I want a seven-inch FPV quadcopter in our catalogue for racing clubs, college teams and small survey outfits. They need live video, radio control and satellite position. Plan on 2,000 a year. Dealers need it at about $650 without battery, so parts and labour have to stay under $300. We're an ordinary small model-aircraft maker: machining, sheet work, moulding, printing and board assembly in house or nearby, plus the usual suppliers of metals, plastics, composites, motor parts and radio gear.

Ready to fly, but without battery, it should fit a 450 x 450 x 120 mm case with propellers and antenna on, and weigh under 700 g. It carries 2 kg on top, battery included, and must still pull three times its all-up weight. Packs are six-cell, 22.2 V, with an XT60 plug; it should take 1,300 W for as long as the pack lasts. The frame must stand 25 N of thrust at each rotor and a 10 g landing on its tail, call it 250 N. They fly in dry weather off dusty fields, 0 to 40 °C.

Customers bring their own spares, so stick to the common fittings: motors on four M3 at a 19 mm circle, propellers with a 5 mm bore, cameras 19 mm wide with M2 side screws, 36 mm square video transmitters with holes on a 30.5 mm square, 112 mm antennas on SMA. The camera has to tilt by hand from level to at least 35 degrees up. And they crash. A broken arm has to be changed at the field with hand tools and no soldering, and it should be possible to pull a rotor to get grit out.

**Design reasoning**

**Where the four discs can go**

The brief fixes the propeller at seven inches, so I start with four discs 178 mm across and a body between them. The body has to hold a 36 mm square transmitter and boards on a 30.5 mm square, so its plates are 40 mm wide. The blades turn just below the top deck, so they must pass beside the body. That puts each motor at least 20 + 89 mm from the centreline, plus a gap. I take 115 mm, which leaves 6 mm. Fore and aft only the tips have to miss each other; 96 mm leaves 15 mm between them. The arms therefore lie 40 degrees from the cross axis on a 300 mm wheelbase.

A true 45-degree cross loses either way. Drawn in to the same 15 mm tip gap, its discs would cut about 12 mm into the body on each side. Spread until they clear, it needs a 325 mm wheelbase and longer arms for nothing.

Case height settles the antenna. Upright on the tail, 112 mm of antenna would reach about 147 mm. Leaned to 30 degrees above the horizon, its tip is at 97 mm.

**A frame that gives up one arm**

A one-piece frame would be stiff and have few screws, but one crash scraps it. I use four separate arms sandwiched between an upper plate, which runs to the nose, and a lower plate, which runs to the tail. Each arm has two M3 screws from below into press nuts. Its root is forked around a screw of the board stack and mitred against both neighbours, so the four roots lock each other in line. One arm shape serves all corners, two of them turned over.

Material is where the price bites. Carbon laminate is the obvious choice: a 10 x 5 mm arm weighs about 0.08 g/mm in carbon and 0.14 in aluminium. But thick carbon plate costs several times as much as 7075 sheet and wears cutters, and the 700 g limit leaves room for metal. So the arms, lower plate and top plate are 7075-T6. The upper plate is 6061-T6, soft enough for press nuts. The camera cheeks and nose spacer carry little and are phenolic laminate. All are routed from sheet, which at 2,000 a year needs no tooling and asks only for inside corners that a small cutter can reach.

Thrust of 25 N acts 150 mm out, and the plates let go of the arm at 59 mm. The weakest section is the start of the first lightening slot outside the plates, 71 mm from the motor, where 5.5 mm of width is left: 25 x 71 / (5.5 x 5² / 6) = 77 MPa. With yield near 500 MPa, an arm takes about 160 N at its tip before it bends for good.

The tail landing is harder. If the 2 mm lower plate took 250 N alone as a cantilever, the section at the middle standoffs would see 250 x 61.5 / 21 = 730 MPa, and yield. So the tail has to work as a frame, with the top plate tied in by two 34.5 mm standoffs. If the plates share equally and the joints stay square, the lower one sees about 185 MPa. The top one, notched for the battery leads, sees 125 x 31 / 9.7 = 400 MPa. That rules out 6061 for the top plate.

The front bay is 27 mm high. At 40 degrees up, the bevelled heel of the camera just touches the upper plate, which makes the stop. Two polyurethane bushes, moulded 0.3 mm longer than their 6 mm room, are squeezed between camera and cheeks, and their friction is to hold the angle.

**Torque for 23 N a rotor**

All up, 2.6 kg weighs 26 N, so three times that is 77 N, or 19 N a rotor. I aim for 23 N. Through a 178 mm disc this takes at least 450 W; at two-thirds efficiency it is 680 W, or 0.30 N m at 21,500 rpm. A 2807 outrunner of 1,300 rpm/V gives 7.35 mN m per ampere: 0.31 N m at 42 A for short bursts, and 0.18 N m at 25 A for good. By proportion, 0.18 N m holds about 14 N a rotor, twice what hover needs. Direct drive suits that speed, so there is no reducer.

Complete motors would bolt to the same face. I buy the wound stator, magnets and bearings, and make the metal around them, so that bells and shafts can be sold as spares. Base and bell are turned and milled from 7075. The steel ring behind the magnets is 1.3 mm thick. Each pole sends about 1.08 T x 5.5 x 8 mm = 47.5 µWb into it, half each way, through 1.3 x 10.4 mm: 1.76 T. A 1 mm wall would need 2.3 T and saturate.

Two 684 bearings carry the shaft. Thrust pulls upward and ends in an E-clip and shim under the lower bearing. The journal is a slip fit, so with the motor unscrewed and the clip off, the rotor comes out by hand. The propellers are bought, balanced, in two hands.

**Sixty amps and three radios**

At 25 A in each winding the battery gives about 15 A a motor: 60 A x 22.2 V = 1,330 W. Four small controllers on the arms would cool better, but each broken arm would take one with it. One four-channel board in the middle costs less and leaves only three wires to each arm. They end in an MR30 plug at the arm's root, so nothing is soldered at the field.

The flight controller sits above on silicone grommets, under a moulded ABS cover. The 12 AWG battery leads run beneath the top plate to an XT60 at the tail. The transmitter stands on 7 mm posts in the deeper rear bay, with a finned heat sink. A moulded TPU mount slips over the tail standoffs and holds the SMA jack, satellite receiver and control antenna; it gives when the tail hits first. Every signal harness runs pin 1 to pin 1. On the flight controller the 9 V sockets have five ways and the 5 V ones four, so the two supplies can't be mixed up. The camera's wires have a bow of slack for the tilt.

Assembly starts at the upper plate: press nuts, standoffs, video processor, then spacer and lower plate. The stack nuts stay slack until the arms are in. Motors, boards, cover, radios, tail mount and camera follow, then the top plate, antenna and propellers.

**What holds and what still worries me**

- Case: met, 408 x 390 x 97 mm in 450 x 450 x 120.
- Mass under 700 g: to be weighed. My budget was 550 g; metal arms and plates bring the estimate to about 620 g.
- 2 kg on top: met. At 25 N a rotor it presses with 2 x 100 / 2.6 = 77 N, taken as 80; in the middle of the longest span that is 86 MPa in the top plate, which yields near 500.
- Three times its weight: to be tested. 4 x 23 N gives 3.6, but the torque margin is thin.
- 25 N a rotor: met. The arm sees 77 MPa. Across the middle the two plates carry 2 x 25 x 96 = 4,800 N mm; even without help from the arms between them, that is about 135 MPa in the upper one, and 6061 yields near 275.
- 1,300 W: missed as the pack runs down, otherwise to be tested. The XT60 is at its 60 A rating, and below 1,300 / 60 = 21.7 V, or 3.6 V a cell, it would be over it for minutes. So the flight controller, which reads the whole battery current over its harness, must be set to bring it down to 60 A after ten seconds above that at any throttle; the design lacks this setting yet. It is to lower all four motors together, so that the aircraft still steers; this has to be tried before release on a nearly empty pack at 40 °C. At 20 V that leaves 1,200 W, and the buyer has to say before release whether that will do. I estimate 18 W lost in the speed controller and 0.3 W/K of cooling in the wash, so about 100 °C on a 40 °C day. Electrolytic capacitors often stop at 105 °C, so if a measured run shows more, the board needs a heat sink. At full throttle both plug types run over their ratings for ten seconds, the XT60 with 170 A and the MR30s with 34. Unless their makers allow that, and 20 A for good in the MR30s, larger plugs are needed, and the buyer must be asked about the XT60. The motor feed has no fuse, because a blown one drops the aircraft; each bridge limits its own current.
- Tail landing: to be tested. It depends on the standoff joints staying square under 125 x 31 / 2 = 1,900 N mm at each end. Whether an M3's preload holds that on a 5 mm face has to be worked out; if not, the standoffs must be thicker.
- Camera tilt: range met, 29 degrees down to 40 up, against level to 35. Whether the bushes still grip once they have crept at 40 °C is to be tested.
- Fittings: met. Four M3 on 19 mm, 5 mm bore, 19 mm camera with M2 screws, 36 mm transmitter on 30.5 mm, 112 mm SMA antenna.
- Video, control and satellite position: all fitted; reception to be tested.
- Arm change: no soldering, hand tools only. The stack screw still pinches the fork and may need slackening; to be tried. Its nut is under the speed controller, and must become a press nut if a flat spanner can't hold it.
- Rotor removal: met, four screws and a clip; the taped lead cover may have to come off to turn the motor over.
- Dust and 0 to 40 °C: to be tested. The bearings have shields, not seals.
- Cost under $300: not costed; parts and labour have to be priced before release. The 7075 sheet, bought propellers and single speed-controller board serve it. Balancing each rotor with putty is handwork that needs equipment, and placing 56 magnets may need a loading tool.
- 2,000 a year: the processes suit it. The tail mount's mould has awkward shut-offs to prove.

design.py (build123d, millimetres) builds the pieces and their assembly, and ends with product, the parts list, where each made piece names the folder of its shop programs. Its other words: bodies: what moves as one, the first standing still; joins: how the copies of a body hold; joints: a tree, each at 0 in the pose drawn; holds_by: the pair that keeps a setting, or hand, or load; flexible: thin and springy; stops: copies that meet at the end of a range; cables: drawn only; order: each copy with the way it comes from, and how far; show: about six seconds of the product at work; in_place: wound, tied or threaded where it sits; carries: the load of its use; yearly: how many are made in a year; spec: the ratings, loads, sizes and flows of such a product; drives: what moves each axis; tools: tool points with their payload; balances: it walks, flies, swims or balances. Part 1 of 2:

FILE: design.py
"""Seven-inch FPV quadcopter. The nose points to -y; the aircraft's left is +x."""
import math

from build123d import *


# ---- layout
WHEELBASE = 300
ARM_ANGLE = 40  # from the cross axis
MOTOR_R = WHEELBASE / 2
CORNERS = [(1, -1), (-1, -1), (-1, 1), (1, 1)]  # front left, front right, rear right, rear left
BLADE_ANGLES = [189.5, 350.5, 8.5, 171.5]
M2_HOLE, M3_HOLE, NUT_HOLE = 2.2, 3.2, 4.2  # the last for M3 press nuts
M3_HEAD = 1.65  # ISO 7380
SOFT_GRIP = 0.4  # by which polyurethane is squeezed in its fits

# ---- decks
LOWER_T, ARM_T, UPPER_T, TOP_T, CHEEK_T = 2, 5, 2.5, 2, 2
BAY = 27
LOWER_Z = M3_HEAD  # it stands on the heads of its screws
ARM_Z = LOWER_Z + LOWER_T
UPPER_Z = ARM_Z + ARM_T
DECK_Z = UPPER_Z + UPPER_T
TOP_Z = DECK_Z + BAY
TAIL_BAY = TOP_Z - ARM_Z
HALF_W = 20
NOSE_Y, TAIL_Y = -107.5, 97.5
CORNER_R = 1.5
NOSE_POST, MID_POST, TAIL_POST = (16.5, -103.5), (15.5, 32), (14, 93.5)
NOSE_EDGE = [(13, NOSE_Y), (HALF_W, NOSE_Y)]
TOP_NOTCH, UPPER_NOTCH = (9.5, -96), (10.5, -86)  # for the lens
TAIL_EDGE = [(HALF_W, TAIL_Y), (11, TAIL_Y), (4.5, 80)]  # notch for the battery leads
LUG_OUT, LUG_ROOT, LUG_TIP = 3.5, 24, 18  # lugs that keep the battery straps in place
DECK_SLOT_X = (6.5, 14)
DECK_SLOTS = [(14, 21.5, 18, 28), (33, 51, 36.5, 46.5), (60, 69.5, 55.5, 65)]  # from and to at the inner edge, then at the outer
DECK_SLOT_R = 1.2
UPPER_END_Y, LOWER_END_Y = 36.5, -76
WAIST_W = 24.5  # lower plate between the arms
NECK_W, NECK_RUN = 15.5, 4.5
NECKS = [(-67, -38), (53, 76)]  # where the lower plate narrows
STACK_WINDOW, WINDOW_R = (-21, 21, 20), 4  # from, to, width; windows down the middle save weight and let air to the boards
UPPER_WINDOWS, LOWER_WINDOWS = [(-67, -44, 19), STACK_WINDOW], [(-69, -29, 15), STACK_WINDOW]
KEY_HOLE = 4.2  # for the key that turns the screws of the standoffs and the video processor
SPACER_L, SPACER_X = 9, 15.5
SPACER_Y = LOWER_END_Y + SPACER_L / 2

# ---- arm: s runs out from the aircraft's centre, v across, toward the long axis
ARM_W, ROOT_W = 10, 16
ROOT_S, TAPER_S, TAB_S = 4.5, 49, 59
MITRE_PLAY, MITRE_R = 0.04, 0.5  # the roots butt on their neighbours in both centre planes
ARM_SCREWS, ARM_HOLE = (31, 53), 3.1
ARM_SLOTS = [(35.5, 48.5, 8), (77, 104, 4.5), (107, 133, 5.5)]
PAD = [(-14, -5), (-9, -11.5), (8.5, -11.5), (12.5, -3.5), (16.5, 8), (13.5, 11.5), (-9, 11.5), (-14, 5)]  # about the motor's axis; the long corner guards the bell
SHAFT_HOLE = 8
COVER_S, COVER_L, COVER_WALL = 78, 40, 1
LEAD_D, LEAD_PITCH = 2.3, 2.4  # 18 AWG silicone wire

# ---- standoffs
POST_D, POST_THREAD, POST_DRILLED, POST_BREAK = 5, 7.5, 9.5, 0.3
VTX_POST_L = 7

# ---- motor, 2807 with 12 teeth and 14 magnets; heights from the arm's top
MOTOR_PCD = 19
BASE_D, BASE_T, BASE_HUB_D, SPOKE_W, SPOKE_ROOT_R = 25, 3.5, 14, 6, 2.5
TUBE_D, TUBE_H, STATOR_SEAT_D = 11, 15, 12.5
BEARING_BORE, BEARING_D, BEARING_W, BEARING_INNER_D, BEARING_SHIELD_D = 4, 9, 4, 5.6, 6  # 684ZZ
BEARING_STOP_D = 7.8
SHIM_T, CLIP_T, CLIP_GROOVE_D, CLIP_D = 0.2, 0.6, 3.2, 7  # DIN 6799 3.2
BEARING_ZS = (SHIM_T, TUBE_H - BEARING_W)
STATOR_D, STATOR_H, STATOR_Z, TEETH = 28, 7, 6.2, 12
YOKE_D, TOOTH_W, SHOE_T, SLOT_GAP = 14, 2, 0.8, 1.4
COIL_W, COIL_RISE, COIL_FROM, COIL_TO = 4, 1.7, 7.7, 13
BELL_D, RING_Z, RING_H = 33, 4.8, 10.4
RING_WALL = 1.3  # carries the magnets' flux from pole to pole
RING_BORE = BELL_D - 2 * RING_WALL
MAGNETS, MAGNET_T, MAGNET_H, MAGNET_ARC = 14, 1, 8, 21
MAGNET_Z = STATOR_Z + (STATOR_H - MAGNET_H) / 2
SPIGOT_Z, SPIGOT_BORE = MAGNET_Z + MAGNET_H, 28.8
CEILING_Z, RIM_Z, CROWN_Z, SEAT_Z, SEAT_D = 15.6, 16.5, 19, 19.5, 13
VENTS, VENT_FROM, VENT_TO, BELL_SPOKE_W, VENT_R = 6, 7.5, 13.8, 3, 1.7
SHAFT_D, SHAFT_END_Z, THREAD_Z, SHAFT_TOP_Z = 5, -1.8, 24.5, 34.5  # M5 for the propeller
COMB_H, COMB_PLAY = 1.2, 0.4  # teeth on the bell's spigot space the magnets; degrees of play
PRESS, RING_PRESS, BEARING_PRESS = 0.03, 0.05, 0.006  # on the diameter
JOURNAL_PLAY = 0.012  # slips through a 684's bore of 3.992 to 4.000, so the rotor pulls out once its clip is off
GLUE_GAP, LEAD_IN = 0.04, 0.3

# ---- propeller, 7 x 4 with three blades
BLADES, HUB_D, HUB_H, HUB_BORE, HUB_R = 3, 15, 7.5, 5.05, 0.4
HUB_POCKETS, HUB_POCKET_D, HUB_POCKET_PCD, HUB_POCKET_H = 3, 2.4, 10, 5.5  # cored from below between the blades
STATIONS = [1, 0.85, 0.7, 0.5, 0.3, 0.15, 0]  # square roots of the chord's share behind the nose
BLADE = [  # radius; leading edge across, high; trailing edge across, high; thickness; at the trailing edge; camber. The pitch is 4 inches over the outer half
    (1.5, 6.9, 4, -7, 3.3, 6, 3.4, 0),
    (7.5, 7.2, 5.6, -7.8, 2.3, 5, 1.6, 0.1),
    (14, 8.6, 8.2, -11.6, 0.3, 3.1, 0.5, 0.5),
    (22, 9.6, 9.7, -14.8, -0.7, 2.1, 0.3, 0.8),
    (32, 9.1, 9.9, -16, -0.3, 1.7, 0.3, 0.8),
    (42, 8.2, 9.6, -15.9, 0.9, 1.45, 0.3, 0.8),
    (52, 7.3, 9.3, -15, 2.4, 1.25, 0.3, 0.7),
    (62, 6.3, 9, -13.3, 3.9, 1.1, 0.3, 0.55),
    (71, 5.3, 8.7, -10.9, 5, 1, 0.3, 0.4),
    (80, 4, 8.3, -7.6, 6, 0.85, 0.3, 0.25),
    (88.8, 2.4, 8, -3, 7, 0.6, 0.3, 0.1)]
NUT_AF, NUT_H, NUT_FLANGE_D, NUT_FLANGE_T, NUT_HEX_H = 8, 6.8, 11, 1, 5.4

# ---- camera, 19 mm format
CAMERA_Y, CAMERA_Z, CAMERA_W = -90.5, 23.5, 19
CAMERA_FRONT, CAMERA_BACK, LENS_D, LENS_OUT = 3.5, 13, 13, 11
CAMERA_HEEL, CAMERA_LEAD_Z = (6, 4.3), 2  # bevel under its back, and the height of its socket
CAMERA_TILT = (-29, 40)  # its back meets the top plate, its heel the upper plate
CHEEK_X, CHEEK_FROM, CHEEK_TO, CHEEK_HOLE = 16.5, -100.5, -75, 13
TAB_YS, TAB_L, TAB_PLAY, RELIEF_R = (-95, -80.5), 6, (0.15, 0.05), 0.9  # play across and along
CHEEK_NIP = 0.04  # taller than the standoffs, so that the top plate clamps it
BUSH_NOSE_D, BUSH_FLANGE_D, BUSH_FLANGE_T, BUSH_RECESS_D = 8, 15, 1.5, 10
BUSH_L, BUSH_SQUEEZE = CHEEK_X - CHEEK_T / 2 - CAMERA_W / 2, 0.3  # as fitted; and how much longer it is moulded

# ---- board stack, on the 30.5 mm square
STACK_PITCH, BOARD_T, BOARD_HOLE, BOARD_R = 30.5, 1.6, 4, 3
THIN_NUT, GROMMET_D, GROMMET_SHORT, GROMMET_LONG = 1.5, 6, 1.1, 1.7
ESC_W, ESC_L, ESC_R, ESC_NOTCH = 43, 50, 6, (11, 2.5)  # the notch takes the capacitor
ESC_Z = DECK_Z + THIN_NUT + GROMMET_SHORT
PHASE_X, PHASE_YS, PHASE_HOLE = 19.6, (2, 6, 10), 1.4  # pads for the stripped cores of the motors' wires
BATTERY_PAD_X, BATTERY_PAD_Y, BATTERY_HOLE = 11.5, 22, 3  # outboard of the flight controller's rear plugs
BATTERY_X, BATTERY_LEAD_D = 3.6, 3.8  # 12 AWG at the XT60's pitch
FC_W = 37
FC_Z = ESC_Z + BOARD_T + 2 * GROMMET_LONG
LID_Z = FC_Z + BOARD_T + GROMMET_SHORT
LID_H, LID_WALL, LID_DRAFT, LID_POCKET_R = 4, 1, 1, 4.3  # the pockets take a nut driver
LID_OPENING = STACK_PITCH - 2 * (LID_POCKET_R + LID_WALL)
LID_BAR_Y, LID_BAR_W, LID_BAR_H = 13.5, 4.5, 1.5
BUTTON_AT = (10.5, -8)  # a pin reaches the boot button through the short vent
LID_VENTS = [((14, 1.5), 10), (BUTTON_AT, 3.5)]  # place, length
LID_WINDOWS = [((-9, -8), (9, 3.5)), ((-9.5, 0), (10, 8))]  # place, size
SOCKETS = {"esc": (-4.5, -1, 8), "video": (6, -1, 5), "vtx": (6, 1, 5), "receiver": (-6.5, 1, 4)}  # on the flight controller: x, front or rear, ways; 9 V on five ways, 5 V on four
GPS_SOCKET_Y, USB_Y, SOCKET_IN = 6, -4, 3.3  # on its right side
SOCKET_SET, SOCKET_L, SOCKET_H, WIRE_D, WIRE_PITCH = 0.7, 4.25, 2.95, 0.8, 1  # JST SH; the first is its mouth from the board's edge
PLUG_NOSE, PLUG_GRIP, PLUG_KEY = (3, 1.8), (2, 2.8), 0.4  # length, height
WIRE_SPREAD = 1.3  # a harness fans out where it turns over
PLUG_TIGHT = 0.04  # a JST SH plug is this much wider than its socket, which holds it by friction
CAP_D, CAP_L, CAP_Y, CAP_PITCH, CAP_LEG_D = 10, 20, 23, 5, 0.8  # its vent is 3.5 from the transmitter
CAP_HOLE, CAP_HOLE_Y = 1, 19.5
CAP_PAD, CAP_PAD_SQUEEZE = (8, 10, 1.5), 0.5  # foam under it
CAP_Z = DECK_Z + CAP_PAD[2] - CAP_PAD_SQUEEZE + CAP_D / 2
TIE_Y, TIE_W, TIE_T, TIE_HEAD, TIE_SLOT = 31, 2.5, 1, (5, 4.7, 3.6), (2.2, 4)  # a cable tie holds it on the foam

# ---- plugs
MR30_S, MR30_Z, MR30_W, MR30_T, MR30_PITCH = 49, 16.6, 11.3, 5, 3.5
MR30_HALF, MR30_SHEATH, CUP_L, CUP_PLAY = 4, 7, 3, 0.1  # solder cups inside the sheaths
XT60_AT, XT60_ANGLE, XT60_W, XT60_T, XT60_SHEATH, XT60_L = (99.5, 51), 40, 15.5, 8, 10.5, 12.5

# ---- radios
PROCESSOR_Y, PROCESSOR_PITCH, PROCESSOR_LEGS, PROCESSOR_H = -52, 25.5, 3, 10
PROCESSOR_W, PROCESSOR_L, PROCESSOR_SHIFT = 31, 36, -2
PROCESSOR_SOCKET, VTX_SOCKET_X = (6, 7), 8  # x and height
SEAM, CASE_SCREW = 0.4, (3, 0.8)  # on the cases of processor and transmitter
CASE_SCREW_IN, SIDE_SCREW = 4.5, (3, 7)  # the processor's: from its edges; y and height
CAMERA_PLUG_AT, CAMERA_PLUG, CAMERA_PLUG_TIP = (6.5, -46.5), (5, 19, 4.5), 2
CAMERA_BOW = (-10, -65.5, 23)  # the camera's wires bow to the right over the processor, as slack for the whole tilt
VTX_Y, VTX_W, VTX_EAR_T, VTX_H, VTX_NOTCH, VTX_WELL = 64.5, 36, 1, 5.5, 6.5, 2.5
VTX_Z = ARM_Z + VTX_POST_L
SINK_L, SINK_BASE, SINK_H, FINS, FIN_T, FIN_PITCH = 27, 1.3, 4, 5, 2.5, 4.5
SINK_W = (FINS - 1) * FIN_PITCH + FIN_T
RECEIVER_Y, RECEIVER = 90, (17, 11, 3)
DIPOLE_AT, DIPOLE_SPAN, DIPOLE_BODY_D, DIPOLE_BODY_L = (9.5, 4.5), 139, 4, 32
ANTENNA_ANGLE, ANTENNA_L, ANTENNA_STEM_D, ANTENNA_CAP_D, ANTENNA_TIP_D, ANTENNA_CAP_L = 30, 113, 3.5, 14.5, 13, 13
SMA_D, SMA_HOLE, SMA_AF, SMA_PITCH = 6.35, 6.5, 8, 0.706  # SMA, 1/4-36
JACK_HEX_T = 3  # it lies in a pocket of the tail mount
SMA_TAIL, JACK_NUT_T, SMA_NUT_Z, SMA_FACE_Z, SMA_NUT_TOP = 10, 1.6, 2, 6, 7.5  # from the plate's outer face; plug and jack meet at SMA_FACE_Z

# ---- tail mount: y from the tail standoffs, z from the lower plate
SLEEVE_D, MOUNT_WALL = 9, 2
SMA_AT, SMA_PLATE_T, SMA_PLATE_W, SMA_PLATE_H = (10, 31.4), 2.5, 14, 12
WEB_Z = 12
TRAY_AT, TRAY_TILT, TRAY_W, TRAY_L, TRAY_H, TRAY_FRONT = (26.2, 12.7), 20, 24, 25, 7.5, 14.3
GPS_W, GPS_H, GPS_SHIFT, TRAY_WINDOW = 18, 6, 1.5, 5
PATCH_W, PATCH_H = 17, 2  # the tray's lips close over the receiver's board, beside its patch
WINDOW_AT = GPS_SHIFT - GPS_W / 2 + TRAY_WINDOW / 2
DIPOLE_MOUTH = 2.8

UP = (Align.CENTER, Align.CENTER, Align.MIN)
DOWN = (Align.CENTER, Align.CENTER, Align.MAX)


def turned(u, v, angle):
    a = math.radians(angle)
    return u * math.cos(a) - v * math.sin(a), u * math.sin(a) + v * math.cos(a)


def on_arm(corner, s, v=0):
    x, y = turned(s, v, ARM_ANGLE)
    return corner[0] * x, corner[1] * y


def pair(x, y):
    return [(x, y), (-x, y)]


def square(pitch, y=0):
    return [(sx * pitch / 2, y + sy * pitch / 2) for sx, sy in CORNERS]


def both_sides(half):
    """A closed outline from its half on the +x side."""
    return [*half, *[(-x, y) for x, y in reversed(half)]]


def arm_tab(corner):
    """The outline of a plate's tab over one arm, from the waist round to the body's side."""
    side = [(TAPER_S, ROOT_W / 2), (TAB_S, ARM_W / 2)]
    return [on_arm(corner, s, v) for s, v in [*[(s, -v) for s, v in side], *reversed(side)]]


def root_edge(x, v):
    """How far from the cross axis the edge v of an arm's root passes x."""
    a = math.radians(ARM_ANGLE)
    return x * math.tan(a) + v / math.cos(a)


def tab_edge(waist):
    """A plate's left edge, from ahead of the front arm to behind the rear one."""
    rear = [(waist, root_edge(waist, -ROOT_W / 2)), *arm_tab((1, 1)), (HALF_W, root_edge(HALF_W, ROOT_W / 2))]
    return [*[(x, -y) for x, y in reversed(rear)], *rear]


NOSE_POSTS, TAIL_POSTS = pair(*NOSE_POST), pair(*TAIL_POST)
MID_POSTS = pair(MID_POST[0], -MID_POST[1]) + pair(*MID_POST)
ARM_HOLES = [on_arm(c, s) for c in CORNERS for s in ARM_SCREWS]
SPACER_HOLES = pair(SPACER_X, SPACER_Y)
STACK_HOLES, VTX_HOLES, PROCESSOR_HOLES = square(STACK_PITCH), square(STACK_PITCH, VTX_Y), square(PROCESSOR_PITCH, PROCESSOR_Y)
TAB_SLOTS = [p for y in TAB_YS for p in pair(CHEEK_X, y)]
SMA_PLANE = Plane((0, *SMA_AT), x_dir=(1, 0, 0), z_dir=(0, *turned(1, 0, ANTENNA_ANGLE)))
TRAY_PLANE = Plane((0, *TRAY_AT), x_dir=(1, 0, 0), z_dir=(0, *turned(0, 1, -TRAY_TILT)))


# ================================================================ frame
def tab_slots():
    """For the cheeks' tabs; the corners are relieved sideways, so that a tab's ends bear."""
    wide, long = CHEEK_T + TAB_PLAY[0], TAB_L + TAB_PLAY[1]
    with BuildSketch() as slots:
        with Locations(*TAB_SLOTS):
            Rectangle(wide, long)
            with GridLocations(wide, long - 2 * RELIEF_R, 2, 2):
                Circle(RELIEF_R)
    return slots.sketch


def windows(spans):
    with BuildSketch() as openings:
        for a, b, wide in spans:
            with Locations((0, (a + b) / 2)):
                RectangleRounded(wide, b - a, WINDOW_R)
    return openings.sketch


def make_top_plate():
    lugs = [(HALF_W + out, y + half) for y in (-MID_POST[1], MID_POST[1]) for out, half in ((0, -LUG_ROOT / 2), (LUG_OUT, -LUG_TIP / 2), (LUG_OUT, LUG_TIP / 2), (0, LUG_ROOT / 2))]
    inner, outer = DECK_SLOT_X
    with BuildPart() as plate:
        with BuildSketch() as outline:
            Polygon(*both_sides([TOP_NOTCH, *NOSE_EDGE, *lugs, *TAIL_EDGE]), align=None)
            fillet(outline.vertices(), CORNER_R)
        extrude(amount=TOP_T)
        with BuildSketch() as slots:
            for a, b, c, d in DECK_SLOTS:
                Polygon((inner, a), (outer, c), (outer, d), (inner, b), align=None)
            fillet(slots.vertices(), DECK_SLOT_R)
            mirror(about=Plane.YZ)
            mirror(about=Plane.XZ)
        extrude(amount=TOP_T, both=True, mode=Mode.SUBTRACT)
        extrude(tab_slots(), amount=TOP_T, mode=Mode.SUBTRACT)
        with Locations(*NOSE_POSTS, *MID_POSTS, *TAIL_POSTS):
            Hole(M3_HOLE / 2)
    return plate.part


def make_upper_plate():
    with BuildPart() as plate:
        with BuildSketch() as outline:
            Polygon(*both_sides([UPPER_NOTCH, *NOSE_EDGE, *tab_edge(HALF_W), (HALF_W, UPPER_END_Y)]), align=None)
            fillet(outline.vertices(), CORNER_R)
            add([windows(UPPER_WINDOWS), tab_slots()], mode=Mode.SUBTRACT)
            with Locations(*pair((CAP_D + TIE_T) / 2, TIE_Y)):
                SlotOverall(TIE_SLOT[1], TIE_SLOT[0], rotation=90, mode=Mode.SUBTRACT)
        extrude(amount=UPPER_T)
        with Locations(*NOSE_POSTS, *MID_POSTS, *STACK_HOLES):
            Hole(M3_HOLE / 2)
        with Locations(*ARM_HOLES, *SPACER_HOLES):
            Hole(NUT_HOLE / 2)
        with Locations(*PROCESSOR_HOLES):
            Hole(M2_HOLE / 2)
    return plate.part


def make_lower_plate():
    front, rear = ([(HALF_W, a), (NECK_W, a + NECK_RUN), (NECK_W, b - NECK_RUN), (HALF_W, b)] for a, b in NECKS)
    with BuildPart() as plate:
        with BuildSketch() as outline:
            Polygon(*both_sides([(HALF_W, LOWER_END_Y), *front, *tab_edge(WAIST_W), *rear, (HALF_W, TAIL_Y)]), align=None)
            fillet(outline.vertices(), CORNER_R)
            add(windows(LOWER_WINDOWS), mode=Mode.SUBTRACT)
        extrude(amount=LOWER_T)
        with Locations(*ARM_HOLES, *SPACER_HOLES, *STACK_HOLES, *VTX_HOLES, *TAIL_POSTS):
            Hole(M3_HOLE / 2)
        with Locations(*MID_POSTS, *PROCESSOR_HOLES):
            Hole(KEY_HOLE / 2)
    return plate.part


def make_arm():
    """Its forked root slides in along the stack screw, and wedges between its two neighbours."""
    fork_s, fork_v = turned(STACK_PITCH / 2, STACK_PITCH / 2, -ARM_ANGLE)
    root = [(TAB_S, ARM_W / 2), (TAPER_S, ROOT_W / 2), (ROOT_S, ROOT_W / 2)]
    with BuildPart() as arm:
        with BuildSketch() as outline:
            Polygon(*root, *[(s, -v) for s, v in reversed(root)], *[(MOTOR_R + u, v) for u, v in PAD], align=None)
            fillet(outline.vertices(), CORNER_R)
            with Locations(turned(MITRE_PLAY / 2, MITRE_PLAY / 2, -ARM_ANGLE)):
                Rectangle(WHEELBASE, WHEELBASE, rotation=-ARM_ANGLE, align=(Align.MIN, Align.MIN), mode=Mode.INTERSECT)
            SlotCenterPoint((0, fork_v), (fork_s, fork_v), ARM_HOLE, mode=Mode.SUBTRACT)
            fillet(outline.vertices().filter_by(lambda v: v.X < ROOT_W), MITRE_R)
            for a, b, wide in ARM_SLOTS:
                with Locations(((a + b) / 2, 0)):
                    SlotOverall(b - a, wide, mode=Mode.SUBTRACT)
        extrude(amount=ARM_T)
        with Locations(*[(s, 0) for s in ARM_SCREWS]):
            Hole(ARM_HOLE / 2)
        with Locations((MOTOR_R, 0)):
            Hole(SHAFT_HOLE / 2)
            with PolarLocations(MOTOR_PCD / 2, 4, 45):
                Hole(M3_HOLE / 2)
    return arm.part


def make_nose_spacer():
    with BuildPart() as spacer:
        with BuildSketch():
            RectangleRounded(2 * HALF_W, SPACER_L, CORNER_R)
        extrude(amount=ARM_T)
        with Locations(*pair(SPACER_X, 0)):
            Hole(M3_HOLE / 2)
    return spacer.part


def make_cheek():
    """Lies flat: x runs along the aircraft, y up from the deck; the origin is under the camera's pivot."""
    with BuildPart() as cheek:
        with BuildSketch():
            with Locations(((CHEEK_FROM + CHEEK_TO) / 2 - CAMERA_Y, BAY / 2)):
                Rectangle(CHEEK_TO - CHEEK_FROM, BAY + CHEEK_NIP)
            with Locations(*[(y - CAMERA_Y, BAY / 2) for y in TAB_YS]):
                Rectangle(TAB_L, BAY + 2 * TOP_T)
            with Locations(*[(y - CAMERA_Y + side * (TAB_L / 2 + RELIEF_R), z) for y in TAB_YS for side in (-1, 1) for z in (-CHEEK_NIP / 2, BAY + CHEEK_NIP / 2)]):
                Circle(RELIEF_R, mode=Mode.SUBTRACT)  # room for the cutter at the tabs' roots
        extrude(amount=CHEEK_T)
        with Locations((0, CAMERA_Z - DECK_Z)):
            Hole(CHEEK_HOLE / 2)
    return cheek.part


def post(length):
    with BuildPart() as standoff:
        Cylinder(POST_D / 2, length, align=UP)
        chamfer(standoff.edges().filter_by(GeomType.CIRCLE), POST_BREAK)
        if length < 2 * POST_DRILLED:
            Hole(3 / 2)  # M3 right through
        else:
            with BuildSketch(Plane.XZ):  # M3 in both ends
                for z, way in ((0, 1), (length, -1)):
                    hole = [(0, 0), (1.5, 0), (1.5, POST_THREAD), (1.25, POST_THREAD), (1.25, POST_DRILLED), (0, POST_DRILLED + 0.75)]
                    Polygon(*[(r, z + way * h) for r, h in hole[::way]], align=None)
            revolve(axis=Axis.Z, mode=Mode.SUBTRACT)
    return standoff.part


def make_standoff():
    return post(BAY)


def make_tail_standoff():
    return post(TAIL_BAY)


def make_transmitter_post():
    return post(VTX_POST_L)


def make_lead_cover():
    """A ribbed channel that lies along x over a motor's three leads."""
    width, high = 3 * LEAD_PITCH + 0.2, LEAD_D + 0.2
    with BuildPart() as cover:
        with BuildSketch(Plane.YZ) as section:
            Rectangle(width + 2 * COVER_WALL, high + COVER_WALL + 0.2, align=(Align.CENTER, Align.MIN))
            fillet(section.vertices().group_by(Axis.Y)[-1], COVER_WALL)
            Rectangle(width, high, align=(Align.CENTER, Align.MIN), mode=Mode.SUBTRACT)
            with Locations(*pair(LEAD_PITCH / 2, high + COVER_WALL + 0.5)):
                Circle(0.6, mode=Mode.SUBTRACT)
        extrude(amount=COVER_L)
    return cover.part


def make_camera_bush():
    """z = 0 is the camera's side, which the nose presses on."""
    rim = BUSH_L + CHEEK_T
    with BuildPart() as bush:
        with BuildSketch(Plane.XZ):
            Polygon((M2_HOLE / 2, -BUSH_SQUEEZE), (BUSH_NOSE_D / 2, -BUSH_SQUEEZE), (BUSH_NOSE_D / 2 + 0.5, BUSH_L - BUSH_FLANGE_T), (BUSH_FLANGE_D / 2, BUSH_L - BUSH_FLANGE_T), (BUSH_FLANGE_D / 2, BUSH_L),
                    ((CHEEK_HOLE + SOFT_GRIP) / 2, BUSH_L), ((CHEEK_HOLE + SOFT_GRIP) / 2, rim - LEAD_IN), (CHEEK_HOLE / 2 - LEAD_IN, rim), (BUSH_RECESS_D / 2 + 0.1, rim),
                    (BUSH_RECESS_D / 2, BUSH_L), (M2_HOLE / 2, BUSH_L), align=None)
        revolve(axis=Axis.Z)
    return bush.part


def on_tilt(plane, along, out=0):
    """(y, z) of a point of one of the tail mount's tilted faces."""
    p = plane.from_local_coords((0, along, out))
    return p.Y, p.Z


def make_tail_mount():
    inner = SMA_PLATE_W / 2 - MOUNT_WALL
    sleeve_x = TAIL_POST[0] - SLEEVE_D / 2
    tray_top, tray_foot = on_tilt(TRAY_PLANE, TRAY_L / 2), on_tilt(TRAY_PLANE, TRAY_L / 2, -TRAY_H)
    shoulder = TRAY_AT[1] + (TRAY_AT[0] - TRAY_FRONT) * math.tan(math.radians(TRAY_TILT))
    side = [(2, 0), (tray_foot[0] - tray_foot[1] * math.tan(math.radians(TRAY_TILT)), 0), tray_top, (TRAY_FRONT, shoulder), (2, shoulder)]
    web = [(-2, WEB_Z), (TRAY_FRONT + 1, WEB_Z), (TRAY_FRONT + 1, shoulder - 1), on_tilt(SMA_PLANE, SMA_PLATE_H / 2), on_tilt(SMA_PLANE, -SMA_PLATE_H / 2),
           on_tilt(SMA_PLANE, -SMA_PLATE_H / 2, -SMA_PLATE_T - JACK_HEX_T), (-2, TAIL_BAY - 0.5)]
    with BuildPart() as mount:
        # webs from the sleeves to the antenna's plate
        with BuildSketch():
            Polygon((sleeve_x + 1, -1.5), (sleeve_x + 2.4, 0), (inner + MOUNT_WALL, 4.8), (inner + MOUNT_WALL, TRAY_FRONT + 2), (inner, TRAY_FRONT + 2), (inner, 4), align=None)
            mirror(about=Plane.YZ)
        extrude(amount=2 * TAIL_BAY, both=True)
        with BuildSketch(Plane.YZ):
            Polygon(*web, align=None)
        extrude(amount=HALF_W, both=True, mode=Mode.INTERSECT)
        with Locations(SMA_PLANE):
            Box(SMA_PLATE_W, SMA_PLATE_H, SMA_PLATE_T + JACK_HEX_T, align=DOWN)
            Cylinder(SMA_HOLE / 2, 2 * SMA_PLATE_T, mode=Mode.SUBTRACT)
        with BuildSketch(SMA_PLANE.offset(-SMA_PLATE_T)):  # a pocket grips four faces of the jack's hexagon; it is open downward, for the mould
            RegularPolygon((SMA_AF - SOFT_GRIP) / 2, 6, major_radius=False, rotation=30)
            Rectangle(SMA_AF - SOFT_GRIP, SMA_PLATE_H, align=(Align.CENTER, Align.MIN))
        extrude(amount=-JACK_HEX_T, taper=-2, mode=Mode.SUBTRACT)
        # side walls, with the tray for the satellite receiver between them
        for x in (-TRAY_W / 2, TRAY_W / 2 - MOUNT_WALL):
            with BuildSketch(Plane.YZ.offset(x)):
                Polygon(*side, align=None)
            extrude(amount=MOUNT_WALL)
        with BuildSketch(Plane.YZ):
            Polygon(tray_foot, tray_top, (TRAY_FRONT, shoulder), (TRAY_FRONT, shoulder - TRAY_H / math.cos(math.radians(TRAY_TILT))), align=None)
        extrude(amount=TRAY_W / 2, both=True)
        with Locations(TRAY_PLANE):
            with Locations((0, GPS_SHIFT)):
                Box(PATCH_W, GPS_W, 2 * GPS_H, mode=Mode.SUBTRACT)
            with Locations((0, GPS_SHIFT, -GPS_H)):
                Box(GPS_W, GPS_W, GPS_H - PATCH_H, align=UP, mode=Mode.SUBTRACT)
            with Locations((0, WINDOW_AT)):
                Box(PATCH_W, TRAY_WINDOW, 2 * TRAY_H + 1, mode=Mode.SUBTRACT)  # way for its wires
        # the dipole snaps in from below
        with BuildSketch(Plane.YZ):
            with Locations(DIPOLE_AT):
                Circle((DIPOLE_BODY_D - SOFT_GRIP) / 2)
                Rectangle(DIPOLE_MOUTH, DIPOLE_AT[1], align=(Align.CENTER, Align.MAX))
        extrude(amount=HALF_W, both=True, mode=Mode.SUBTRACT)
        with Locations(*pair(TAIL_POST[0], 0)):
            Cylinder(SLEEVE_D / 2, TAIL_BAY, align=UP)
            Hole((POST_D - SOFT_GRIP) / 2)
    return mount.part


# ================================================================ drive
def base_section():
    """Half the turned section of the motor's base, as (radius, height)."""
    seat, stop = (BEARING_D - BEARING_PRESS) / 2, BEARING_STOP_D / 2
    low, high = BEARING_ZS[0] + BEARING_W, BEARING_ZS[1]
    tube = (TUBE_D - GLUE_GAP) / 2
    outside = [(BASE_D / 2, 0), (BASE_D / 2, BASE_T), (STATOR_SEAT_D / 2, BASE_T), (STATOR_SEAT_D / 2, STATOR_Z), (tube, STATOR_Z), (tube, TUBE_H - LEAD_IN), (tube - LEAD_IN, TUBE_H)]
    inside = [(seat + LEAD_IN, TUBE_H), (seat, TUBE_H - LEAD_IN), (seat, high), (stop, high), (stop, low), (seat, low), (seat, LEAD_IN), (seat + LEAD_IN, 0)]
    return outside + inside


def base_outline():
    """Four spokes on a hub."""
    with BuildSketch() as spokes:
        Circle(BASE_HUB_D / 2)
        for angle in (45, 135):
            Rectangle(2 * BASE_D, SPOKE_W, rotation=angle)
        fillet([v for v in spokes.vertices() if math.hypot(v.X, v.Y) < BASE_HUB_D], SPOKE_ROOT_R)
    return spokes.sketch


def make_motor_base():
    with BuildPart() as base:
        with BuildSketch(Plane.XZ):
            Polygon(*base_section(), align=None)
        revolve(axis=Axis.Z)
        extrude(base_outline(), amount=TUBE_H, mode=Mode.INTERSECT)
        with PolarLocations(MOTOR_PCD / 2, 4, 45):
            Hole(3 / 2)  # M3
    return base.part


def bell_section():
    spigot, top, tips = (RING_BORE + RING_PRESS) / 2, RING_Z + RING_H, SPIGOT_Z - COMB_H
    return [(SHAFT_D / 2, CEILING_Z), (SPIGOT_BORE / 2, CEILING_Z), (SPIGOT_BORE / 2, tips), (spigot - LEAD_IN, tips), (spigot, tips + LEAD_IN), (spigot, top),
            (BELL_D / 2, top), (BELL_D / 2, RIM_Z - LEAD_IN), (BELL_D / 2 - LEAD_IN, RIM_Z), (SEAT_D / 2 + 0.5, CROWN_Z), (SEAT_D / 2, SEAT_Z), (SHAFT_D / 2, SEAT_Z)]


def bell_vents():
    with BuildSketch() as vents:
        Circle(VENT_TO)
        Circle(VENT_FROM, mode=Mode.SUBTRACT)
        with PolarLocations(VENT_TO, VENTS, 180 / VENTS):
            Rectangle(2 * VENT_TO, BELL_SPOKE_W, mode=Mode.SUBTRACT)
        fillet(vents.vertices().filter_by(lambda v: abs(v.Y) > 0.01), VENT_R)
    return vents.sketch


def make_bell():
    with BuildPart() as bell:
        with BuildSketch(Plane.XZ):
            Polygon(*bell_section(), align=None)
        revolve(axis=Axis.Z)
        extrude(bell_vents(), amount=SEAT_Z, mode=Mode.SUBTRACT)
        with BuildSketch():  # a notch for each magnet
            with PolarLocations(0, MAGNETS):
                Polygon((0, 0), turned(BELL_D, 0, -COMB_PLAY / 2), turned(BELL_D, 0, MAGNET_ARC + COMB_PLAY / 2), align=None)
        extrude(amount=SPIGOT_Z, mode=Mode.SUBTRACT)
    return bell.part


def make_back_ring():
    with BuildPart() as ring:
        Cylinder(BELL_D / 2, RING_H, align=UP)
        Hole(RING_BORE / 2)
    return ring.part


def shaft_section():
    journal, seat, stud = (BEARING_BORE - JOURNAL_PLAY) / 2, (SHAFT_D + PRESS) / 2, SHAFT_D / 2
    groove = -CLIP_T - 0.05
    return [(0, SHAFT_END_Z), (journal - LEAD_IN, SHAFT_END_Z), (journal, SHAFT_END_Z + LEAD_IN), (journal, groove), (CLIP_GROOVE_D / 2, groove), (CLIP_GROOVE_D / 2, 0), (journal, 0),
            (journal, TUBE_H), (BEARING_INNER_D / 2, TUBE_H), (BEARING_INNER_D / 2, CEILING_Z), (seat, CEILING_Z), (seat, SEAT_Z - 0.5), (stud, SEAT_Z), (stud, SHAFT_TOP_Z - 0.6),
            (stud - 0.6, SHAFT_TOP_Z), (0, SHAFT_TOP_Z)]


def make_shaft():
    with BuildPart() as shaft:
        with BuildSketch(Plane.XZ):
            Polygon(*shaft_section(), align=None)
        revolve(axis=Axis.Z)
    return shaft.part


def blade_points(row):
    """Along one section from its trailing to its leading edge: across, height of the mean line, half the thickness."""
    _, lead, lead_z, trail, trail_z, thick, edge, camber = row
    points = []
    for u in STATIONS:
        f = 1 - u * u
        belly = 2.6 * f * u  # thickest a third behind the round nose
        points.append((trail + (lead - trail) * f, trail_z + (lead_z - trail_z) * f + 4 * camber * f * (1 - f), (edge * math.sqrt(1 - f ** 6) + (thick - edge) * belly) / 2))
    return points


def propeller(hand):
    """hand 1 turns anticlockwise, seen from above. The blades flare into the hub."""
    with BuildPart() as blade:
        for row in BLADE:
            points = blade_points(row)
            with BuildSketch(Plane.YZ.offset(row[0])):
                with BuildLine():
                    skin = Edge.make_spline([*[(y, z + t) for y, z, t in points], *[(y, z - t) for y, z, t in points[-2::-1]]], parameters=[*[-u for u in STATIONS], *STATIONS[-2::-1]])
                    add(skin)
                    Line(skin @ 0, skin @ 1)
                make_face()
        loft()
        if hand < 0:
            mirror(about=Plane.XZ, mode=Mode.REPLACE)
    with BuildPart() as prop:
        Cylinder(HUB_D / 2, HUB_H, align=UP)
        fillet(prop.edges().filter_by(GeomType.CIRCLE), HUB_R)
        with PolarLocations(0, BLADES):
            add(blade.part)
        Hole(HUB_BORE / 2)
        with BuildSketch():
            with PolarLocations(HUB_POCKET_PCD / 2, HUB_POCKETS, 180 / BLADES):
                Circle(HUB_POCKET_D / 2)
        extrude(amount=HUB_POCKET_H, taper=1, mode=Mode.SUBTRACT)
    return prop.part


def make_propeller_ccw():
    return propeller(1)


def make_propeller_cw():
    return propeller(-1)


# ================================================================ boards and their covers
def make_speed_controller():
    with BuildPart() as board:
        with BuildSketch() as outline:
            RectangleRounded(ESC_W, ESC_L, ESC_R)
            with Locations((0, ESC_L / 2)):
                Rectangle(ESC_NOTCH[0], 2 * ESC_NOTCH[1], mode=Mode.SUBTRACT)
            fillet(outline.vertices().filter_by(lambda v: abs(v.X) < ESC_NOTCH[0]), 1)
        extrude(amount=BOARD_T)
        with Locations(*STACK_HOLES):
            Hole(BOARD_HOLE / 2)
        with Locations(*pair(BATTERY_PAD_X, BATTERY_PAD_Y)):
            Hole(BATTERY_HOLE / 2)
        with Locations(*pair(CAP_PITCH / 2, CAP_HOLE_Y)):
            Hole(CAP_HOLE / 2)
        with Locations(*[(sx * PHASE_X, sy * y) for sx, sy in CORNERS for y in PHASE_YS]):
            Hole(PHASE_HOLE / 2)
    return board.part


def make_flight_controller():
    with BuildPart() as board:
        with BuildSketch():
            RectangleRounded(FC_W, FC_W, BOARD_R)
        extrude(amount=BOARD_T)
        with Locations(*STACK_HOLES):
            Hole(BOARD_HOLE / 2)
    return board.part


def lid_plan(inset):
    """The stack cover's raised part: a square, notched at the corners for the nuts."""
    reach = STACK_PITCH / 2 - LID_POCKET_R - inset
    with BuildSketch() as plan:
        Rectangle(FC_W - 2 * inset, 2 * reach)
        Rectangle(2 * reach, FC_W - 2 * inset)
        fillet(plan.vertices().filter_by(lambda v: abs(abs(v.X) - abs(v.Y)) < 0.01), LID_POCKET_R / 2 + inset)
    return plan.sketch


def lid_bars(inset):
    """The two bars across the stack cover's top."""
    with BuildSketch(Plane.XY.offset(LID_H - inset)) as bars:
        with GridLocations(0, 2 * LID_BAR_Y, 1, 2):
            RectangleRounded(LID_OPENING + 1.5 * LID_WALL - 2 * inset, LID_BAR_W - 2 * inset, 1.5 - inset)
    return bars.sketch


def make_stack_cover():
    rise = LID_H - LID_WALL
    with BuildPart() as cover:
        with BuildSketch():
            RectangleRounded(FC_W, FC_W, BOARD_R)
        extrude(amount=LID_WALL)
        extrude(lid_plan(0), amount=LID_H, taper=LID_DRAFT)
        extrude(lid_bars(0), amount=LID_BAR_H, taper=LID_DRAFT)
        fillet(cover.edges().group_by(Axis.Z)[-1], LID_WALL)
        with Locations(*STACK_HOLES):
            Hole(M3_HOLE / 2)
        extrude(lid_plan(LID_WALL), amount=rise, taper=LID_DRAFT, mode=Mode.SUBTRACT)
        extrude(lid_bars(LID_WALL), amount=LID_BAR_H, taper=LID_DRAFT, mode=Mode.SUBTRACT)
        with BuildSketch():  # front, rear and right walls are open for the plugs
            Rectangle(LID_OPENING, FC_W)
            Rectangle(FC_W / 2, LID_OPENING, align=(Align.MAX, Align.CENTER))
        extrude(amount=rise, mode=Mode.SUBTRACT)
        with BuildSketch(Plane.XY.offset(rise)):
            for at, size in LID_WINDOWS:
                with Locations(at):
                    RectangleRounded(*size, 0.5)
            for at, length in LID_VENTS:
                with Locations(at):
                    SlotOverall(length, 1.5, rotation=90)
        extrude(amount=LID_WALL, mode=Mode.SUBTRACT)
    return cover.part


def make_heat_sink():
    """Fins along x."""
    with BuildPart() as sink:
        with BuildSketch(Plane.YZ):
            Rectangle(SINK_W, SINK_BASE, align=(Align.CENTER, Align.MIN))
            with GridLocations(FIN_PITCH, 0, FINS, 1):
                Rectangle(FIN_T, SINK_H, align=(Align.CENTER, Align.MIN))
        extrude(amount=SINK_L / 2, both=True)
    return sink.part


# ================================================================ bought parts
def ring(outside, bore, high):
    with BuildPart() as part:
        Cylinder(outside / 2, high, align=UP)
        Hole(bore / 2)
    return part.part


def make_stator_core():
    with BuildPart() as core:
        with BuildSketch():
            Circle(STATOR_D / 2)
            Circle(STATOR_D / 2 - SHOE_T, mode=Mode.SUBTRACT)
            with PolarLocations(STATOR_D / 2, TEETH, 180 / TEETH):
                Rectangle(4 * SHOE_T, SLOT_GAP, mode=Mode.SUBTRACT)
            with PolarLocations((STATOR_D - SHOE_T) / 4, TEETH):
                Rectangle((STATOR_D - SHOE_T) / 2, TOOTH_W)
            Circle(YOKE_D / 2)
        extrude(amount=STATOR_H)
        Hole(TUBE_D / 2)
    return core.part


def make_winding():
    with BuildPart() as coil:
        with BuildSketch(Plane.YZ.offset(COIL_FROM)):
            with Locations((0, STATOR_H / 2)):
                RectangleRounded(COIL_W, STATOR_H + 2 * COIL_RISE, 1.5)
                Rectangle(TOOTH_W, STATOR_H, mode=Mode.SUBTRACT)
        extrude(amount=COIL_TO - COIL_FROM)
    with BuildPart() as winding:
        with PolarLocations(0, TEETH):
            add(coil.part)
        with Locations((0, 0, -COIL_RISE)):  # the turns that link the coils
            add(ring(2 * COIL_FROM + 2, 2 * COIL_FROM - 1, 0.8))
    return winding.part


def make_magnet():
    outside = (RING_BORE - GLUE_GAP) / 2
    with BuildPart() as magnet:
        with BuildSketch(Plane.XZ):
            with Locations((outside, 0)):
                Rectangle(MAGNET_T, MAGNET_H, align=(Align.MAX, Align.MIN))
        revolve(axis=Axis.Z, revolution_arc=MAGNET_ARC)
    return magnet.part


def make_e_clip():
    with BuildPart() as clip:
        with BuildSketch():
            Circle(CLIP_D / 2)
            Circle(CLIP_GROOVE_D / 2, mode=Mode.SUBTRACT)
            Polygon((0, -1.3), (CLIP_D / 2, -1.9), (CLIP_D / 2, 1.9), (0, 1.3), align=None, mode=Mode.SUBTRACT)
        extrude(amount=CLIP_T)
    return clip.part


def make_propeller_nut():
    with BuildPart() as nut:
        Cylinder(NUT_FLANGE_D / 2, NUT_FLANGE_T, align=UP)
        chamfer(nut.edges().group_by(Axis.Z)[-1], NUT_FLANGE_T / 2)
        with BuildSketch():
            RegularPolygon(NUT_AF / 2, 6, major_radius=False)
        extrude(amount=NUT_HEX_H)
        Cylinder(NUT_AF / 2 - 0.2, NUT_H, align=UP)
        fillet(nut.edges().group_by(Axis.Z)[-1], 0.8)
        Hole(SHAFT_D / 2)
    return nut.part


def shank(d, length):
    with BuildPart() as part:
        Cylinder(d / 2, length, align=DOWN)
        chamfer(part.edges().group_by(Axis.Z)[0], 0.12 * d)
    return part.part


def key_socket(across, top):
    with BuildSketch(Plane.XY.offset(top)) as socket:
        RegularPolygon(across / 2, 6, major_radius=False)
    return socket.sketch


def button_screw(length):
    """ISO 7380, M3."""
    with BuildPart() as screw:
        with BuildSketch(Plane.XZ):
            with BuildLine():
                Polyline((1.15, M3_HEAD), (0, M3_HEAD), (0, 0), (2.85, 0), (2.85, 0.25))
                ThreePointArc((2.85, 0.25), (2.15, 1.1), (1.15, M3_HEAD))
            make_face()
        revolve(axis=Axis.Z)
        add(shank(3, length))
        extrude(key_socket(2, M3_HEAD), amount=-1.05, mode=Mode.SUBTRACT)
    return screw.part


def cap_screw(d, length):
    """ISO 4762, M2 or M3."""
    head, key = {2: (3.8, 1.5), 3: (5.5, 2.5)}[d]
    with BuildPart() as screw:
        Cylinder(head / 2, d, align=UP)
        chamfer(screw.edges().group_by(Axis.Z)[-1], 0.1 * d)
        add(shank(d, length))
        extrude(key_socket(key, d), amount=-0.55 * d, mode=Mode.SUBTRACT)
    return screw.part


def m3_nut(high, collar=0):
    with BuildPart() as nut:
        with BuildSketch():
            RegularPolygon(5.5 / 2, 6, major_radius=False)
        extrude(amount=high)
        if collar:
            Cylinder(2.6, high + collar, align=UP)
            fillet(nut.edges().group_by(Axis.Z)[-1], 0.5)
        Hole(3 / 2)
    return nut.part


def make_press_nut():
    with BuildPart() as nut:
        Cylinder(6.3 / 2, 1.5, align=UP)
        Cylinder(NUT_HOLE / 2, 0.9, align=DOWN)
        Hole(3 / 2)
    return nut.part


def make_grommet():
    """z = 0 is the board's face on the side of the short flange."""
    with BuildPart() as grommet:
        Cylinder(GROMMET_D / 2, GROMMET_SHORT, align=DOWN)
        Cylinder(BOARD_HOLE / 2, BOARD_T, align=UP)
        with Locations((0, 0, BOARD_T)):
            Cylinder(GROMMET_D / 2, GROMMET_LONG, align=UP)
        Hole(3 / 2)
    return grommet.part


def plug_nose(ways, tight=0):
    """JST SH: z = 0 is the socket's mouth, and the plug comes from +z. A rib keys it."""
    with BuildPart() as nose:
        Box(ways * WIRE_PITCH + 0.6 + tight, PLUG_NOSE[1], PLUG_NOSE[0], align=DOWN)
        with Locations((0, PLUG_NOSE[1] / 2)):
            Box(WIRE_PITCH, PLUG_KEY, PLUG_NOSE[0], align=DOWN)
    return nose.part


def signal_plug(ways):
    with BuildPart() as plug:
        Box((ways + 1) * WIRE_PITCH, PLUG_GRIP[1], PLUG_GRIP[0], align=UP)
        chamfer(plug.edges().group_by(Axis.Z)[-1], 0.2)
        add(plug_nose(ways, PLUG_TIGHT))
    return plug.part


def signal_socket(ways):
    with BuildPart() as socket:
        Box((ways + 2) * WIRE_PITCH, SOCKET_H, SOCKET_L, align=DOWN)
        add(plug_nose(ways), mode=Mode.SUBTRACT)
    return socket.part


def mouth(at, facing):
    """Where a socket opens; its key is up, or aft if it faces down."""
    return Plane(at, x_dir=(-1, 0, 0) if facing[2] else (-facing[1], facing[0], 0), z_dir=facing).location


CAMERA_MOUTH = mouth((0, CAMERA_BACK, CAMERA_LEAD_Z), (0, 1, 0))

PROCESSOR_MOUTH = mouth((PROCESSOR_SOCKET[0], PROCESSOR_SHIFT + PROCESSOR_L / 2, PROCESSOR_SOCKET[1]), (0, 1, 0))
VTX_MOUTH = mouth((VTX_SOCKET_X, -VTX_W / 2, VTX_H / 2), (0, -1, 0))
GPS_MOUTH = mouth((0, (TRAY_WINDOW - GPS_W) / 2, -GPS_H), (0, 0, -1))


def make_camera():
    """About its pivot, looking along -y."""
    with BuildPart() as camera:
        with BuildSketch(Plane.XZ.offset(CAMERA_FRONT)):
            RectangleRounded(CAMERA_W, CAMERA_W, 1.5)
        extrude(amount=-CAMERA_FRONT - CAMERA_BACK)
        with BuildSketch(Plane.YZ):
            with Locations((CAMERA_BACK, -CAMERA_W / 2)):
                Polygon((0, 0), (0, CAMERA_HEEL[1]), (-CAMERA_HEEL[0], 0), align=None)
        extrude(amount=CAMERA_W, both=True, mode=Mode.SUBTRACT)
        with Locations(Plane.XZ):
            Cylinder(LENS_D / 2 - 1, LENS_OUT - 4, align=UP)
            with Locations((0, 0, LENS_OUT)):
                Cylinder(LENS_D / 2, 5, align=DOWN)
                Cylinder(LENS_D / 2 - 2, 1, align=DOWN, mode=Mode.SUBTRACT)
        chamfer(camera.edges().group_by(Axis.Y)[0].sort_by(SortBy.RADIUS)[-1], 0.6)
        with Locations(*[Plane((side * CAMERA_W / 2, 0, 0), z_dir=(side, 0, 0)) for side in (1, -1)]):
            Hole(2 / 2, 5)  # M2
        add(CAMERA_MOUTH * plug_nose(3), mode=Mode.SUBTRACT)
    return camera.part


def make_camera_lens():
    with BuildPart() as lens:
        with BuildSketch(Plane.XZ):
            with BuildLine():
                Polyline((0, 0.9), (0, 0), (LENS_D / 2 - 2, 0), (LENS_D / 2 - 2, 0.2))
                TangentArc((0, 0.9), (LENS_D / 2 - 2, 0.2), tangent=(1, 0))
            make_face()
        revolve(axis=Axis.Z)
    return lens.part


def seam(wide, long, radius, z):
    """The groove where the halves of a case meet."""
    with BuildPart() as groove:
        with BuildSketch(Plane.XY.offset(z)):
            Rectangle(wide + 1, long + 1)
            RectangleRounded(wide - 2 * SEAM, long - 2 * SEAM, radius - SEAM, mode=Mode.SUBTRACT)
        extrude(amount=SEAM)
    return groove.part


def case_screw():
    """The head of a screw in a bought unit."""
    with BuildPart() as head:
        Cylinder(CASE_SCREW[0] / 2, CASE_SCREW[1], align=UP)
        fillet(head.edges().group_by(Axis.Z)[-1], CASE_SCREW[1] / 2)
        extrude(key_socket(1.3, CASE_SCREW[1]), amount=-0.6, mode=Mode.SUBTRACT)
    return head.part


def make_video_processor():
    with BuildPart() as unit:
        with BuildSketch(Plane.XY.offset(PROCESSOR_LEGS)):
            with Locations((0, PROCESSOR_SHIFT)):
                RectangleRounded(PROCESSOR_W, PROCESSOR_L, 2.5)
        extrude(amount=PROCESSOR_H - PROCESSOR_LEGS)
        chamfer(unit.edges().group_by(Axis.Z)[-1], 0.5)
        with BuildSketch(Plane.XY.offset(PROCESSOR_H)):  # a round well with cooling vanes
            with Locations((-3, 2)):
                Circle(9)
                Circle(3.5, mode=Mode.SUBTRACT)
                with PolarLocations(6, 9):
                    Rectangle(8, 1, rotation=25, mode=Mode.SUBTRACT)
        extrude(amount=-2.5, mode=Mode.SUBTRACT)
        with Locations(*square(PROCESSOR_PITCH)):
            Cylinder(2.25, PROCESSOR_LEGS, align=UP)
            Hole(2 / 2, 5)  # M2
        with Locations((0, PROCESSOR_SHIFT)):
            add(seam(PROCESSOR_W, PROCESSOR_L, 2.5, PROCESSOR_LEGS + 1.5), mode=Mode.SUBTRACT)
        with Locations((0, PROCESSOR_SHIFT, PROCESSOR_H)), GridLocations(PROCESSOR_W - 2 * CASE_SCREW_IN, PROCESSOR_L - 2 * CASE_SCREW_IN, 2, 2):
            add(case_screw())
        with Locations(*[Plane((side * PROCESSOR_W / 2, *SIDE_SCREW), z_dir=(side, 0, 0)) for side in (1, -1)]):
            add(case_screw())
        add(PROCESSOR_MOUTH * plug_nose(SOCKETS["video"][2]), mode=Mode.SUBTRACT)
    return unit.part


def make_camera_socket():
    """It tapers toward the camera's wires, and has a latch on top."""
    wide, long, high = CAMERA_PLUG
    with BuildPart() as socket:
        with BuildSketch(Plane.YZ):
            Polygon((-long / 2, high - CAMERA_PLUG_TIP), (long / 4, 0), (long / 2, 0), (long / 2, high - 1), (-long / 2, high), align=None)
        extrude(amount=wide / 2, both=True)
        with Locations((0, 2.5 - long / 2, high)):
            Box(wide / 2, 4, 3)
        chamfer(socket.edges().group_by(Axis.Z)[-1], 0.4)
    return socket.part


def block(size, radius):
    with BuildPart() as part:
        with BuildSketch():
            RectangleRounded(*size[:2], radius)
        extrude(amount=size[2])
        chamfer(part.edges().group_by(Axis.Z)[-1], radius / 2)
    return part.part


def make_video_transmitter():
    with BuildPart() as unit:
        with BuildSketch():
            RectangleRounded(VTX_W, VTX_W, 2.5)
        extrude(amount=VTX_H)
        with BuildSketch(Plane.XY.offset(VTX_EAR_T)):
            with Locations(*square(VTX_W)):
                RectangleRounded(2 * VTX_NOTCH, 2 * VTX_NOTCH, 2)
        extrude(amount=VTX_H, mode=Mode.SUBTRACT)
        with Locations((0, 0, VTX_H)):
            Box(SINK_L + 0.6, SINK_W + 0.6, VTX_WELL, align=DOWN, mode=Mode.SUBTRACT)
        with Locations(*square(STACK_PITCH)):
            Hole(M3_HOLE / 2)
        add(seam(VTX_W, VTX_W, 2.5, VTX_EAR_T), mode=Mode.SUBTRACT)
        with Locations((VTX_NOTCH + 2.5 - VTX_W / 2, 0, VTX_H)), GridLocations(0, VTX_W - 7, 1, 2):
            add(case_screw())
        add(VTX_MOUTH * plug_nose(SOCKETS["vtx"][2]), mode=Mode.SUBTRACT)
    return unit.part


def make_satellite_receiver():
    """The ceramic patch's top is z = 0."""
    with BuildPart() as unit:
        with Locations((0, 0, -GPS_H)):
            Box(GPS_W, GPS_W, GPS_H - PATCH_H, align=UP)
        with BuildSketch():
            RectangleRounded(PATCH_W, PATCH_W, 1.5)
        extrude(amount=-PATCH_H)
        with Locations((0, 1)):
            Cylinder(1, 0.3, align=UP)
        with Locations(*pair(PATCH_W / 2 - 2.5, PATCH_W / 2)):
            Box(2.5, 3, PATCH_H, align=DOWN, mode=Mode.SUBTRACT)
        add(GPS_MOUTH * plug_nose(4), mode=Mode.SUBTRACT)
    return unit.part


def make_dipole():
    """Along x."""
    with BuildPart() as dipole:
        with Locations(Plane.YZ):
            Cylinder(0.8, DIPOLE_SPAN)
            Cylinder(DIPOLE_BODY_D / 2, DIPOLE_BODY_L)
            with Locations(*[(0, 0, side * (DIPOLE_SPAN / 2 - 6)) for side in (1, -1)]):
                Cylinder(1.5, 12)
        fillet(dipole.edges().filter_by(GeomType.CIRCLE).filter_by(lambda e: e.radius > 1), 0.5)
    return dipole.part


def make_antenna_jack():
    """z = 0 is the outer face of the tail mount's plate."""
    with BuildPart() as jack:
        with BuildSketch(Plane.XY.offset(-SMA_PLATE_T)):
            RegularPolygon(SMA_AF / 2, 6, major_radius=False, rotation=30)
        extrude(amount=-JACK_HEX_T)
        with Locations((0, 0, -SMA_PLATE_T)):
            Cylinder(SMA_D / 2, SMA_PLATE_T + SMA_FACE_Z, align=UP)
        Cylinder(2, SMA_TAIL, align=DOWN)
    return jack.part


def sma_nut(low, high, bore_to):
    with BuildPart() as nut:
        with BuildSketch(Plane.XY.offset(low)):
            RegularPolygon(SMA_AF / 2, 6, major_radius=False, rotation=30)
        extrude(amount=high - low)
        Cylinder(SMA_D / 2, bore_to, align=UP, mode=Mode.SUBTRACT)
    return nut.part


def make_video_antenna():
    with BuildPart() as antenna:
        with Locations((0, 0, ANTENNA_L)):
            Cone(ANTENNA_CAP_D / 2, ANTENNA_TIP_D / 2, ANTENNA_CAP_L, align=DOWN)
            fillet(antenna.edges().filter_by(GeomType.CIRCLE), 1.5)
            Cylinder(ANTENNA_STEM_D / 2, ANTENNA_L - SMA_NUT_TOP, align=DOWN)
    return antenna.part


def make_capacitor():
    """Along z, with its legs below z = 0."""
    drop = CAP_Z - ESC_Z + 0.5
    with BuildPart() as cap:
        Cylinder(CAP_D / 2, CAP_L, align=UP)
        fillet(cap.edges().filter_by(GeomType.CIRCLE), 0.7)
        with Locations((0, 0, 2.5)):
            Torus(CAP_D / 2 + 0.3, 0.7, mode=Mode.SUBTRACT)
        for x in (CAP_PITCH / 2, -CAP_PITCH / 2):  # bent down through the speed controller
            with BuildLine() as leg:
                FilletPolyline((x, 0, 0), (x, 0, CAP_HOLE_Y - CAP_Y), (x, drop, CAP_HOLE_Y - CAP_Y), radius=0.7)
            with BuildSketch(), Locations((x, 0)):
                Circle(CAP_LEG_D / 2)
            sweep(path=leg.line)
    return cap.part


def make_cable_tie():
    """About the capacitor's axis: over the can, through the upper plate, and closed beneath it."""
    under = UPPER_Z - CAP_Z
    with BuildPart() as tie:
        with BuildSketch(Plane.XZ) as strap:
            Circle(CAP_D / 2 + TIE_T)
            Rectangle(CAP_D + 2 * TIE_T, TIE_T - under, align=(Align.CENTER, Align.MAX))
            fillet(strap.vertices().group_by(Axis.Y)[0], TIE_T)
            Circle(CAP_D / 2, mode=Mode.SUBTRACT)
            Rectangle(CAP_D, -under, align=(Align.CENTER, Align.MAX), mode=Mode.SUBTRACT)
        extrude(amount=TIE_W / 2, both=True)
        with Locations(((CAP_D + TIE_T) / 2, 0, under)):
            Box(*TIE_HEAD, align=DOWN)
    return tie.part


def mr30_half(pins):
    """Along z from the face where the halves meet: the male half has the pins."""
    with BuildPart() as half:
        with BuildSketch():
            RectangleRounded(MR30_W, MR30_T, 2)
        extrude(amount=MR30_HALF)
        with GridLocations(MR30_PITCH, 0, 3, 1):
            if pins:
                Cylinder(1, MR30_HALF - 0.5, align=DOWN)
            else:
                Hole(1, MR30_HALF - 0.3)
            with Locations((0, 0, MR30_HALF)):
                Cylinder((LEAD_D + CUP_PLAY) / 2, CUP_L, align=UP)
    return half.part


def make_plug_sheath():
    with BuildPart() as sheath:
        with BuildSketch():
            RectangleRounded(MR30_W, MR30_T, 2)
        with BuildSketch(Plane.XY.offset(MR30_SHEATH)):
            RectangleRounded(MR30_W - 1, MR30_T - 0.8, 1.8)
        loft()
        with GridLocations(MR30_PITCH, 0, 3, 1):
            Hole((LEAD_D + CUP_PLAY) / 2)
    return sheath.part


def xt60_section(grow):
    w, t = XT60_W / 2 + grow, XT60_T / 2 + grow
    with BuildSketch() as section:
        Polygon((w, t), (2.5 - w, t), (-w, t - 2.5), (-w, 2.5 - t), (2.5 - w, -t), (w, -t), align=None)
        fillet(section.vertices(), 0.6)
    return section.sketch


def make_battery_plug():
    with BuildPart() as plug:
        extrude(xt60_section(0), amount=XT60_L)
        extrude(Pos(0, 0, XT60_L) * xt60_section(-0.8), amount=-8, mode=Mode.SUBTRACT)
        with Locations(*pair(BATTERY_X, 0)):
            Cylinder(1.75, XT60_L - 1, align=UP)
            Cylinder((BATTERY_LEAD_D + CUP_PLAY) / 2, CUP_L, align=DOWN)
    return plug.part


def make_battery_plug_sheath():
    with BuildPart() as sheath:
        loft([xt60_section(-0.7), Pos(0, 0, XT60_SHEATH) * xt60_section(0.3)])
        with Locations(*pair(BATTERY_X, 0)):
            Hole((BATTERY_LEAD_D + CUP_PLAY) / 2)
    return sheath.part


# ================================================================ places
def heading(corner):
    return math.degrees(math.atan2(*reversed(on_arm(corner, 1))))


def along_arm(corner, s, z):
    """x points out along the arm."""
    return Location((*on_arm(corner, s), z), (0, 0, heading(corner)))


def from_below(points, z):
    return [Location((*p, z), (180, 0, 0)) for p in points]


def from_above(points, z):
    return [Location((*p, z)) for p in points]


MOTORS = [along_arm(c, MOTOR_R, UPPER_Z) for c in CORNERS]
ARMS = [along_arm(c, 0, ARM_Z) if c[0] == c[1] else along_arm(c, 0, UPPER_Z) * Rot(180, 0, 0) for c in CORNERS]  # two are turned over
PROPELLERS = [Location((*on_arm(c, MOTOR_R), UPPER_Z + SEAT_Z), (0, 0, a)) for c, a in zip(CORNERS, BLADE_ANGLES)]
PLUGS = [along_arm(c, MR30_S, MR30_Z) * Plane.YZ.location for c in CORNERS]  # z points out along the arm
TAIL = Location((0, TAIL_POST[1], ARM_Z))
SMA, TRAY = TAIL * SMA_PLANE.location, TAIL * TRAY_PLANE.location
